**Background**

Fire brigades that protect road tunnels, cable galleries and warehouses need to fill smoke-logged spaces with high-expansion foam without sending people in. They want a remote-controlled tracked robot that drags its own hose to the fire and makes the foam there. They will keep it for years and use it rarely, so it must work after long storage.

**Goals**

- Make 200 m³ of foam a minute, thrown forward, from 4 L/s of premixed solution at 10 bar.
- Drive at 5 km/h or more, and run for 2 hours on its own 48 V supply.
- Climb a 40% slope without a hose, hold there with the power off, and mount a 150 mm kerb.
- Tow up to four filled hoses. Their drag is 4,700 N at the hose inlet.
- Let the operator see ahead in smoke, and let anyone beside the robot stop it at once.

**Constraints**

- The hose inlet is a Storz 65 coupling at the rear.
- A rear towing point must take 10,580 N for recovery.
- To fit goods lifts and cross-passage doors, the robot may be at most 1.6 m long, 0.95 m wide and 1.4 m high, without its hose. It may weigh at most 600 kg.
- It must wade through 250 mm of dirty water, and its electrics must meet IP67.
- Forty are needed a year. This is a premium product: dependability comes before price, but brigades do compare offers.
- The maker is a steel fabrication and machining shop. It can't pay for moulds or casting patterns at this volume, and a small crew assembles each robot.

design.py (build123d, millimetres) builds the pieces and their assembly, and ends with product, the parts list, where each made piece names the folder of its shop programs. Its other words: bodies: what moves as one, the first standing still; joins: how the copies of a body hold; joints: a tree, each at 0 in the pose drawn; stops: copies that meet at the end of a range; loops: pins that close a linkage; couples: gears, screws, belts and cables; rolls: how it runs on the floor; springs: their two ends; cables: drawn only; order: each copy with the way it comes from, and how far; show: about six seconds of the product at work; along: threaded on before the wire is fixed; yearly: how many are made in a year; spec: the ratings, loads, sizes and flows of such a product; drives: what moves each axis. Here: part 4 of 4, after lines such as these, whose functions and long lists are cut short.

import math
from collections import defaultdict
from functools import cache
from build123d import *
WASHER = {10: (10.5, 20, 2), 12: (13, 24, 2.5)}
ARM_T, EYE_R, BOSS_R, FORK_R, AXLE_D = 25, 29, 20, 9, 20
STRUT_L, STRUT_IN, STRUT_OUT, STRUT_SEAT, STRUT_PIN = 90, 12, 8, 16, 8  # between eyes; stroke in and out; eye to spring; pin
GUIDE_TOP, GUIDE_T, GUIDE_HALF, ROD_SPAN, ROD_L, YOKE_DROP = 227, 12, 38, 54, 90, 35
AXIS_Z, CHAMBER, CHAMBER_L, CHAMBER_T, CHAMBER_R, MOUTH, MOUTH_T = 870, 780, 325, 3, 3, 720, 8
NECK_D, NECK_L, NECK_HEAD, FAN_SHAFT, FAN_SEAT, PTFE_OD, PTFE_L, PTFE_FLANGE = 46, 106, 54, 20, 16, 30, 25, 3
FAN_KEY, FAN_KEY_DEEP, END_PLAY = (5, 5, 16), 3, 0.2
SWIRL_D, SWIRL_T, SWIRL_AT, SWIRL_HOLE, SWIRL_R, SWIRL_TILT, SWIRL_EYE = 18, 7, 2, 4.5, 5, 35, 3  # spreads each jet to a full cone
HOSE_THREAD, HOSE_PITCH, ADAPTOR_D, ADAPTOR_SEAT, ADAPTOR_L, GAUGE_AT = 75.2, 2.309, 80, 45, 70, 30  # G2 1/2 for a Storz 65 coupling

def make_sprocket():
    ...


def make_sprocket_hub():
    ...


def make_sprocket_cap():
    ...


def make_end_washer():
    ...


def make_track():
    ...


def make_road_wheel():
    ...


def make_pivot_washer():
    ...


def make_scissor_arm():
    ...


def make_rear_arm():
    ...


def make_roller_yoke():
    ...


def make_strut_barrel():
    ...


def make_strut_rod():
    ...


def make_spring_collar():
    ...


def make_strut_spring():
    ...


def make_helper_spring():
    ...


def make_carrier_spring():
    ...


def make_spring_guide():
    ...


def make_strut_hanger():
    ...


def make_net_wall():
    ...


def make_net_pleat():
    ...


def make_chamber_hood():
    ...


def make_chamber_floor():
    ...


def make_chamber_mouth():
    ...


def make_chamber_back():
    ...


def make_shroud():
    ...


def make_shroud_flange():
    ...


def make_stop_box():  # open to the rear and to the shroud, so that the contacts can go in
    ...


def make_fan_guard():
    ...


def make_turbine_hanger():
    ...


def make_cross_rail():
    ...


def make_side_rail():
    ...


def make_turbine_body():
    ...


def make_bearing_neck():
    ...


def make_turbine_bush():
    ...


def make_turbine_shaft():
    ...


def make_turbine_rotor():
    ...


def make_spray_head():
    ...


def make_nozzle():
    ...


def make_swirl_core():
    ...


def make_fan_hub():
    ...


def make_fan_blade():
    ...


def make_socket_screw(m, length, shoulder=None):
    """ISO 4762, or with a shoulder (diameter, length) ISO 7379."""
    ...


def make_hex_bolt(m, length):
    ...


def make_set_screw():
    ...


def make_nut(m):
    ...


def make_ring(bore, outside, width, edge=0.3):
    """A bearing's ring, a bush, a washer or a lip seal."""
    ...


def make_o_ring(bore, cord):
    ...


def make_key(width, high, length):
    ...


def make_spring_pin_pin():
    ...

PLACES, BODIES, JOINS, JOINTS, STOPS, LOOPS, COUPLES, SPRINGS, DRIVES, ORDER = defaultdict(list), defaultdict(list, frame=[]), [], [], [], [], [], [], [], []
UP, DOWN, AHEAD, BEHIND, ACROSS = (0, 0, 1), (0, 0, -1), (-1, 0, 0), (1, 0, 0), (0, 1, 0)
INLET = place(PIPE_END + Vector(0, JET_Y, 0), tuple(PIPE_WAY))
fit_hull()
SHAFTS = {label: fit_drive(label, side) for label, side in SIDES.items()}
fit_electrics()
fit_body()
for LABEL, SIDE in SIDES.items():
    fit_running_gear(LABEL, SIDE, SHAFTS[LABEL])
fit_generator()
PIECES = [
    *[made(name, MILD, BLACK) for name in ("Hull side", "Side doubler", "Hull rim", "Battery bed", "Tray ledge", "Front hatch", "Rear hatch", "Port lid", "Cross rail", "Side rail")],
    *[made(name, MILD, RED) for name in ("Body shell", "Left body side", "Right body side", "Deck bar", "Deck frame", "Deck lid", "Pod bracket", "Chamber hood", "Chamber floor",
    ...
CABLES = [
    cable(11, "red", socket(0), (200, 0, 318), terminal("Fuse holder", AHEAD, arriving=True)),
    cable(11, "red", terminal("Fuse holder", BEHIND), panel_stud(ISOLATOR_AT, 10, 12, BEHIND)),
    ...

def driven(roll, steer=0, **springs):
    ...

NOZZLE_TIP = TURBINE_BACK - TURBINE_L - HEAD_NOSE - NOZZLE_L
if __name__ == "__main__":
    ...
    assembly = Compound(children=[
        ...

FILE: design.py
        *[at * make_road_wheel() for at in PLACES["Road wheel"]],  # Road wheel
        *[at * make_pivot_washer() for at in PLACES["Pivot washer"]],  # Pivot washer
        *[at * make_strut_barrel() for at in PLACES["Strut barrel"]],  # Strut barrel
        *[at * make_strut_rod() for at in PLACES["Strut rod"]],  # Strut rod
        *[at * make_spring_pin_pin() for at in PLACES["Stop pin"]],  # Stop pin
        *[at * make_strut_spring() for at in PLACES["Front spring"]],  # Front spring
        *[at * make_spring_collar() for at in PLACES["Spring collar"]],  # Spring collar
        *[at * make_socket_screw(6, 11, (STRUT_PIN, ARM_T)) for at in PLACES["Strut pin"]],  # Strut pin
        *[at * make_nut(6) for at in PLACES["Lock nut M6"]],  # Lock nut M6
        *[at * make_scissor_arm() for at in PLACES["Scissor arm"]],  # Scissor arm
        *[at * make_ring(26, 44, 1.5, 0.1) for at in PLACES["Thrust washer"]],  # Thrust washer
        *[at * make_strut_spring() for at in PLACES["Red spring"]],  # Red spring
        *[at * make_helper_spring() for at in PLACES["Helper spring"]],  # Helper spring
        *[at * make_rear_arm() for at in PLACES["Rear arm"]],  # Rear arm
        *[at * make_strut_hanger() for at in PLACES["Strut hanger"]],  # Strut hanger
        *[at * make_carrier_spring() for at in PLACES["Carrier spring"]],  # Carrier spring
        *[at * make_roller_yoke() for at in PLACES["Roller yoke"]],  # Roller yoke
        *[at * make_spring_guide() for at in PLACES["Spring guide"]],  # Spring guide
        *[at * make_socket_screw(6, 11, (8, ROD_L)) for at in PLACES["Guide rod"]],  # Guide rod
        *[at * make_sprocket_hub() for at in PLACES["Sprocket hub"]],  # Sprocket hub
        *[at * make_sprocket() for at in PLACES["Sprocket"]],  # Sprocket
        *[at * make_socket_screw(10, 30) for at in PLACES["Socket screw M10x30"]],  # Socket screw M10x30
        *[at * make_end_washer() for at in PLACES["End washer"]],  # End washer
        *[at * make_hex_bolt(12, 25) for at in PLACES["Hex bolt M12x25"]],  # Hex bolt M12x25
        *[at * make_sprocket_cap() for at in PLACES["Sprocket cap"]],  # Sprocket cap
        *[at * make_track() for at in PLACES["Track"]],  # Track
        *[at * make_chamber_hood() for at in PLACES["Chamber hood"]],  # Chamber hood
        *[at * make_chamber_floor() for at in PLACES["Chamber floor"]],  # Chamber floor
        *[at * make_chamber_back() for at in PLACES["Chamber back"]],  # Chamber back
        *[at * make_turbine_hanger() for at in PLACES["Turbine hanger"]],  # Turbine hanger
        *[at * make_chamber_mouth() for at in PLACES["Chamber mouth"]],  # Chamber mouth
        *[at * make_shroud() for at in PLACES["Shroud"]],  # Shroud
        *[at * make_shroud_flange() for at in PLACES["Shroud flange"]],  # Shroud flange
        *[at * make_stop_box() for at in PLACES["Stop box"]],  # Stop box
        *[at * make_cross_rail() for at in PLACES["Cross rail"]],  # Cross rail
        *[at * make_side_rail() for at in PLACES["Side rail"]],  # Side rail
        *[at * make_socket_screw(6, 16) for at in PLACES["Socket screw M6x16"]],  # Socket screw M6x16
        *[at * make_turbine_body() for at in PLACES["Turbine body"]],  # Turbine body
        *[at * make_bearing_neck() for at in PLACES["Bearing neck"]],  # Bearing neck
        *[at * make_ring(FAN_SHAFT, PTFE_OD, 7, 0.6) for at in PLACES["Turbine seal"]],  # Turbine seal
        *[at * make_turbine_bush() for at in PLACES["Turbine bush"]],  # Turbine bush
        *[at * make_turbine_shaft() for at in PLACES["Turbine shaft"]],  # Turbine shaft
        *[at * make_key(*FAN_KEY) for at in PLACES["Fan key"]],  # Fan key
        *[at * make_turbine_rotor() for at in PLACES["Turbine rotor"]],  # Turbine rotor
        *[at * make_ring(*WASHER[12], 0.1) for at in PLACES["Washer M12"]],  # Washer M12
        *[at * make_spray_head() for at in PLACES["Spray head"]],  # Spray head
        *[at * make_o_ring(140, 2.5) for at in PLACES["Head O-ring"]],  # Head O-ring
        *[at * make_nozzle() for at in PLACES["Nozzle"]],  # Nozzle
        *[at * make_swirl_core() for at in PLACES["Swirl core"]],  # Swirl core
        *[at * make_socket_screw(6, 80) for at in PLACES["Socket screw M6x80"]],  # Socket screw M6x80
        *[at * make_fan_hub() for at in PLACES["Fan hub"]],  # Fan hub
        *[at * make_fan_blade() for at in PLACES["Fan blade"]],  # Fan blade
        *[at * make_fan_guard() for at in PLACES["Fan guard"]],  # Fan guard
        *[at * make_hex_bolt(8, 20) for at in PLACES["Hex bolt M8x20"]],  # Hex bolt M8x20
        *[at * make_nut(8) for at in PLACES["Lock nut M8"]],  # Lock nut M8
        *[at * make_set_screw() for at in PLACES["Set screw"]],  # Set screw
        *[at * make_ring(*WASHER[10], 0.1) for at in PLACES["Washer M10"]],  # Washer M10
        *[at * make_socket_screw(10, 45) for at in PLACES["Socket screw M10x45"]],  # Socket screw M10x45
        *[at * make_net_wall() for at in PLACES["Net wall"]],  # Net wall
        *[at * make_net_pleat() for at in PLACES["Net pleat"]],  # Net pleat
        *[at * make_socket_screw(8, 10) for at in PLACES["Socket screw M8x10"]],  # Socket screw M8x10
    ])

product = {
    "name": "Tracked high-expansion foam firefighting robot",
    "yearly": 40,
    "pieces": {name: entry for piece in PIECES for name, entry in piece.items()},
    "bodies": dict(BODIES),
    "joins": JOINS,
    "joints": JOINTS,
    "stops": STOPS,
    "loops": LOOPS,
    "couples": COUPLES,
    "springs": SPRINGS,
    "drives": DRIVES,
    "rolls": {"along": AHEAD, "wheels": []},  # it runs on its tracks, which the sprockets drive
    # 48 V, 200 A: battery, fuse, isolator and contactor feed both motor drivers by 35 mm2; the charge socket goes straight to the battery's management.
    # Each driver feeds its motor by three 16 mm2 phases, reads its encoder by a screened lead, and hangs on the board's RS-485 line.
    # 24 V, 6 A: the converter, behind the isolator and a 7.5 A fuse, feeds the board, whose outputs feed two lamps (0.4 A each) and the video transmitter with its camera (0.3 A).
    # 24 V through the four stop buttons in series: both brakes (0.9 A each) and the contactor's coil (0.2 A), each on a switch of its own. Any button cuts the drives and closes the brakes.
    # Plugs on the board: supply VH 2-way, stop VH 3-way, brakes and contactor XH 2-way, drivers XH 3-way, receiver XH 4-way, lamps Micro-Fit 2-way, video Micro-Fit 3-way.
    # 5 V, 0.5 A: the board's own converter feeds processor and receiver. The fan runs on water and has no cable.
    "cables": CABLES,
    "order": ORDER,
    "show": [{"light": True, "seconds": 0.3}, driven(250, rocker=0.8), driven(500, scissor=0.45, carrier=0.6), driven(750, arm=0.8), driven(900, steer=45),
             {"move": {"fan": 1440}, "seconds": 2.4, "steady": True}],
    "spec": {"size": [1400, 840, 1260], "grams": 540000, "volts": 48, "ip": 67, "run_hours": 2,
             "flows": [{"of": "water", "bar": 10, "in": tuple((INLET * Pos(0, 0, ADAPTOR_L)).position), "out": [round(NOZZLE_TIP + 4, 1), 0, AXIS_Z], "bore": SWIRL_HOLE}],
             "loads": [{"on": "Tow eye-1", "newtons": 10580, "way": BEHIND}, {"on": "Hose coupling-1", "newtons": 4700, "way": BEHIND},  # four filled hoses
                       {"in": "Feed pipe-1", "bar": 10}, {"in": "Turbine body-1", "bar": 10},
                       *[{"joint": drive["joint"], "newton_metres": drive["peak"]} for drive in DRIVES]]},
}
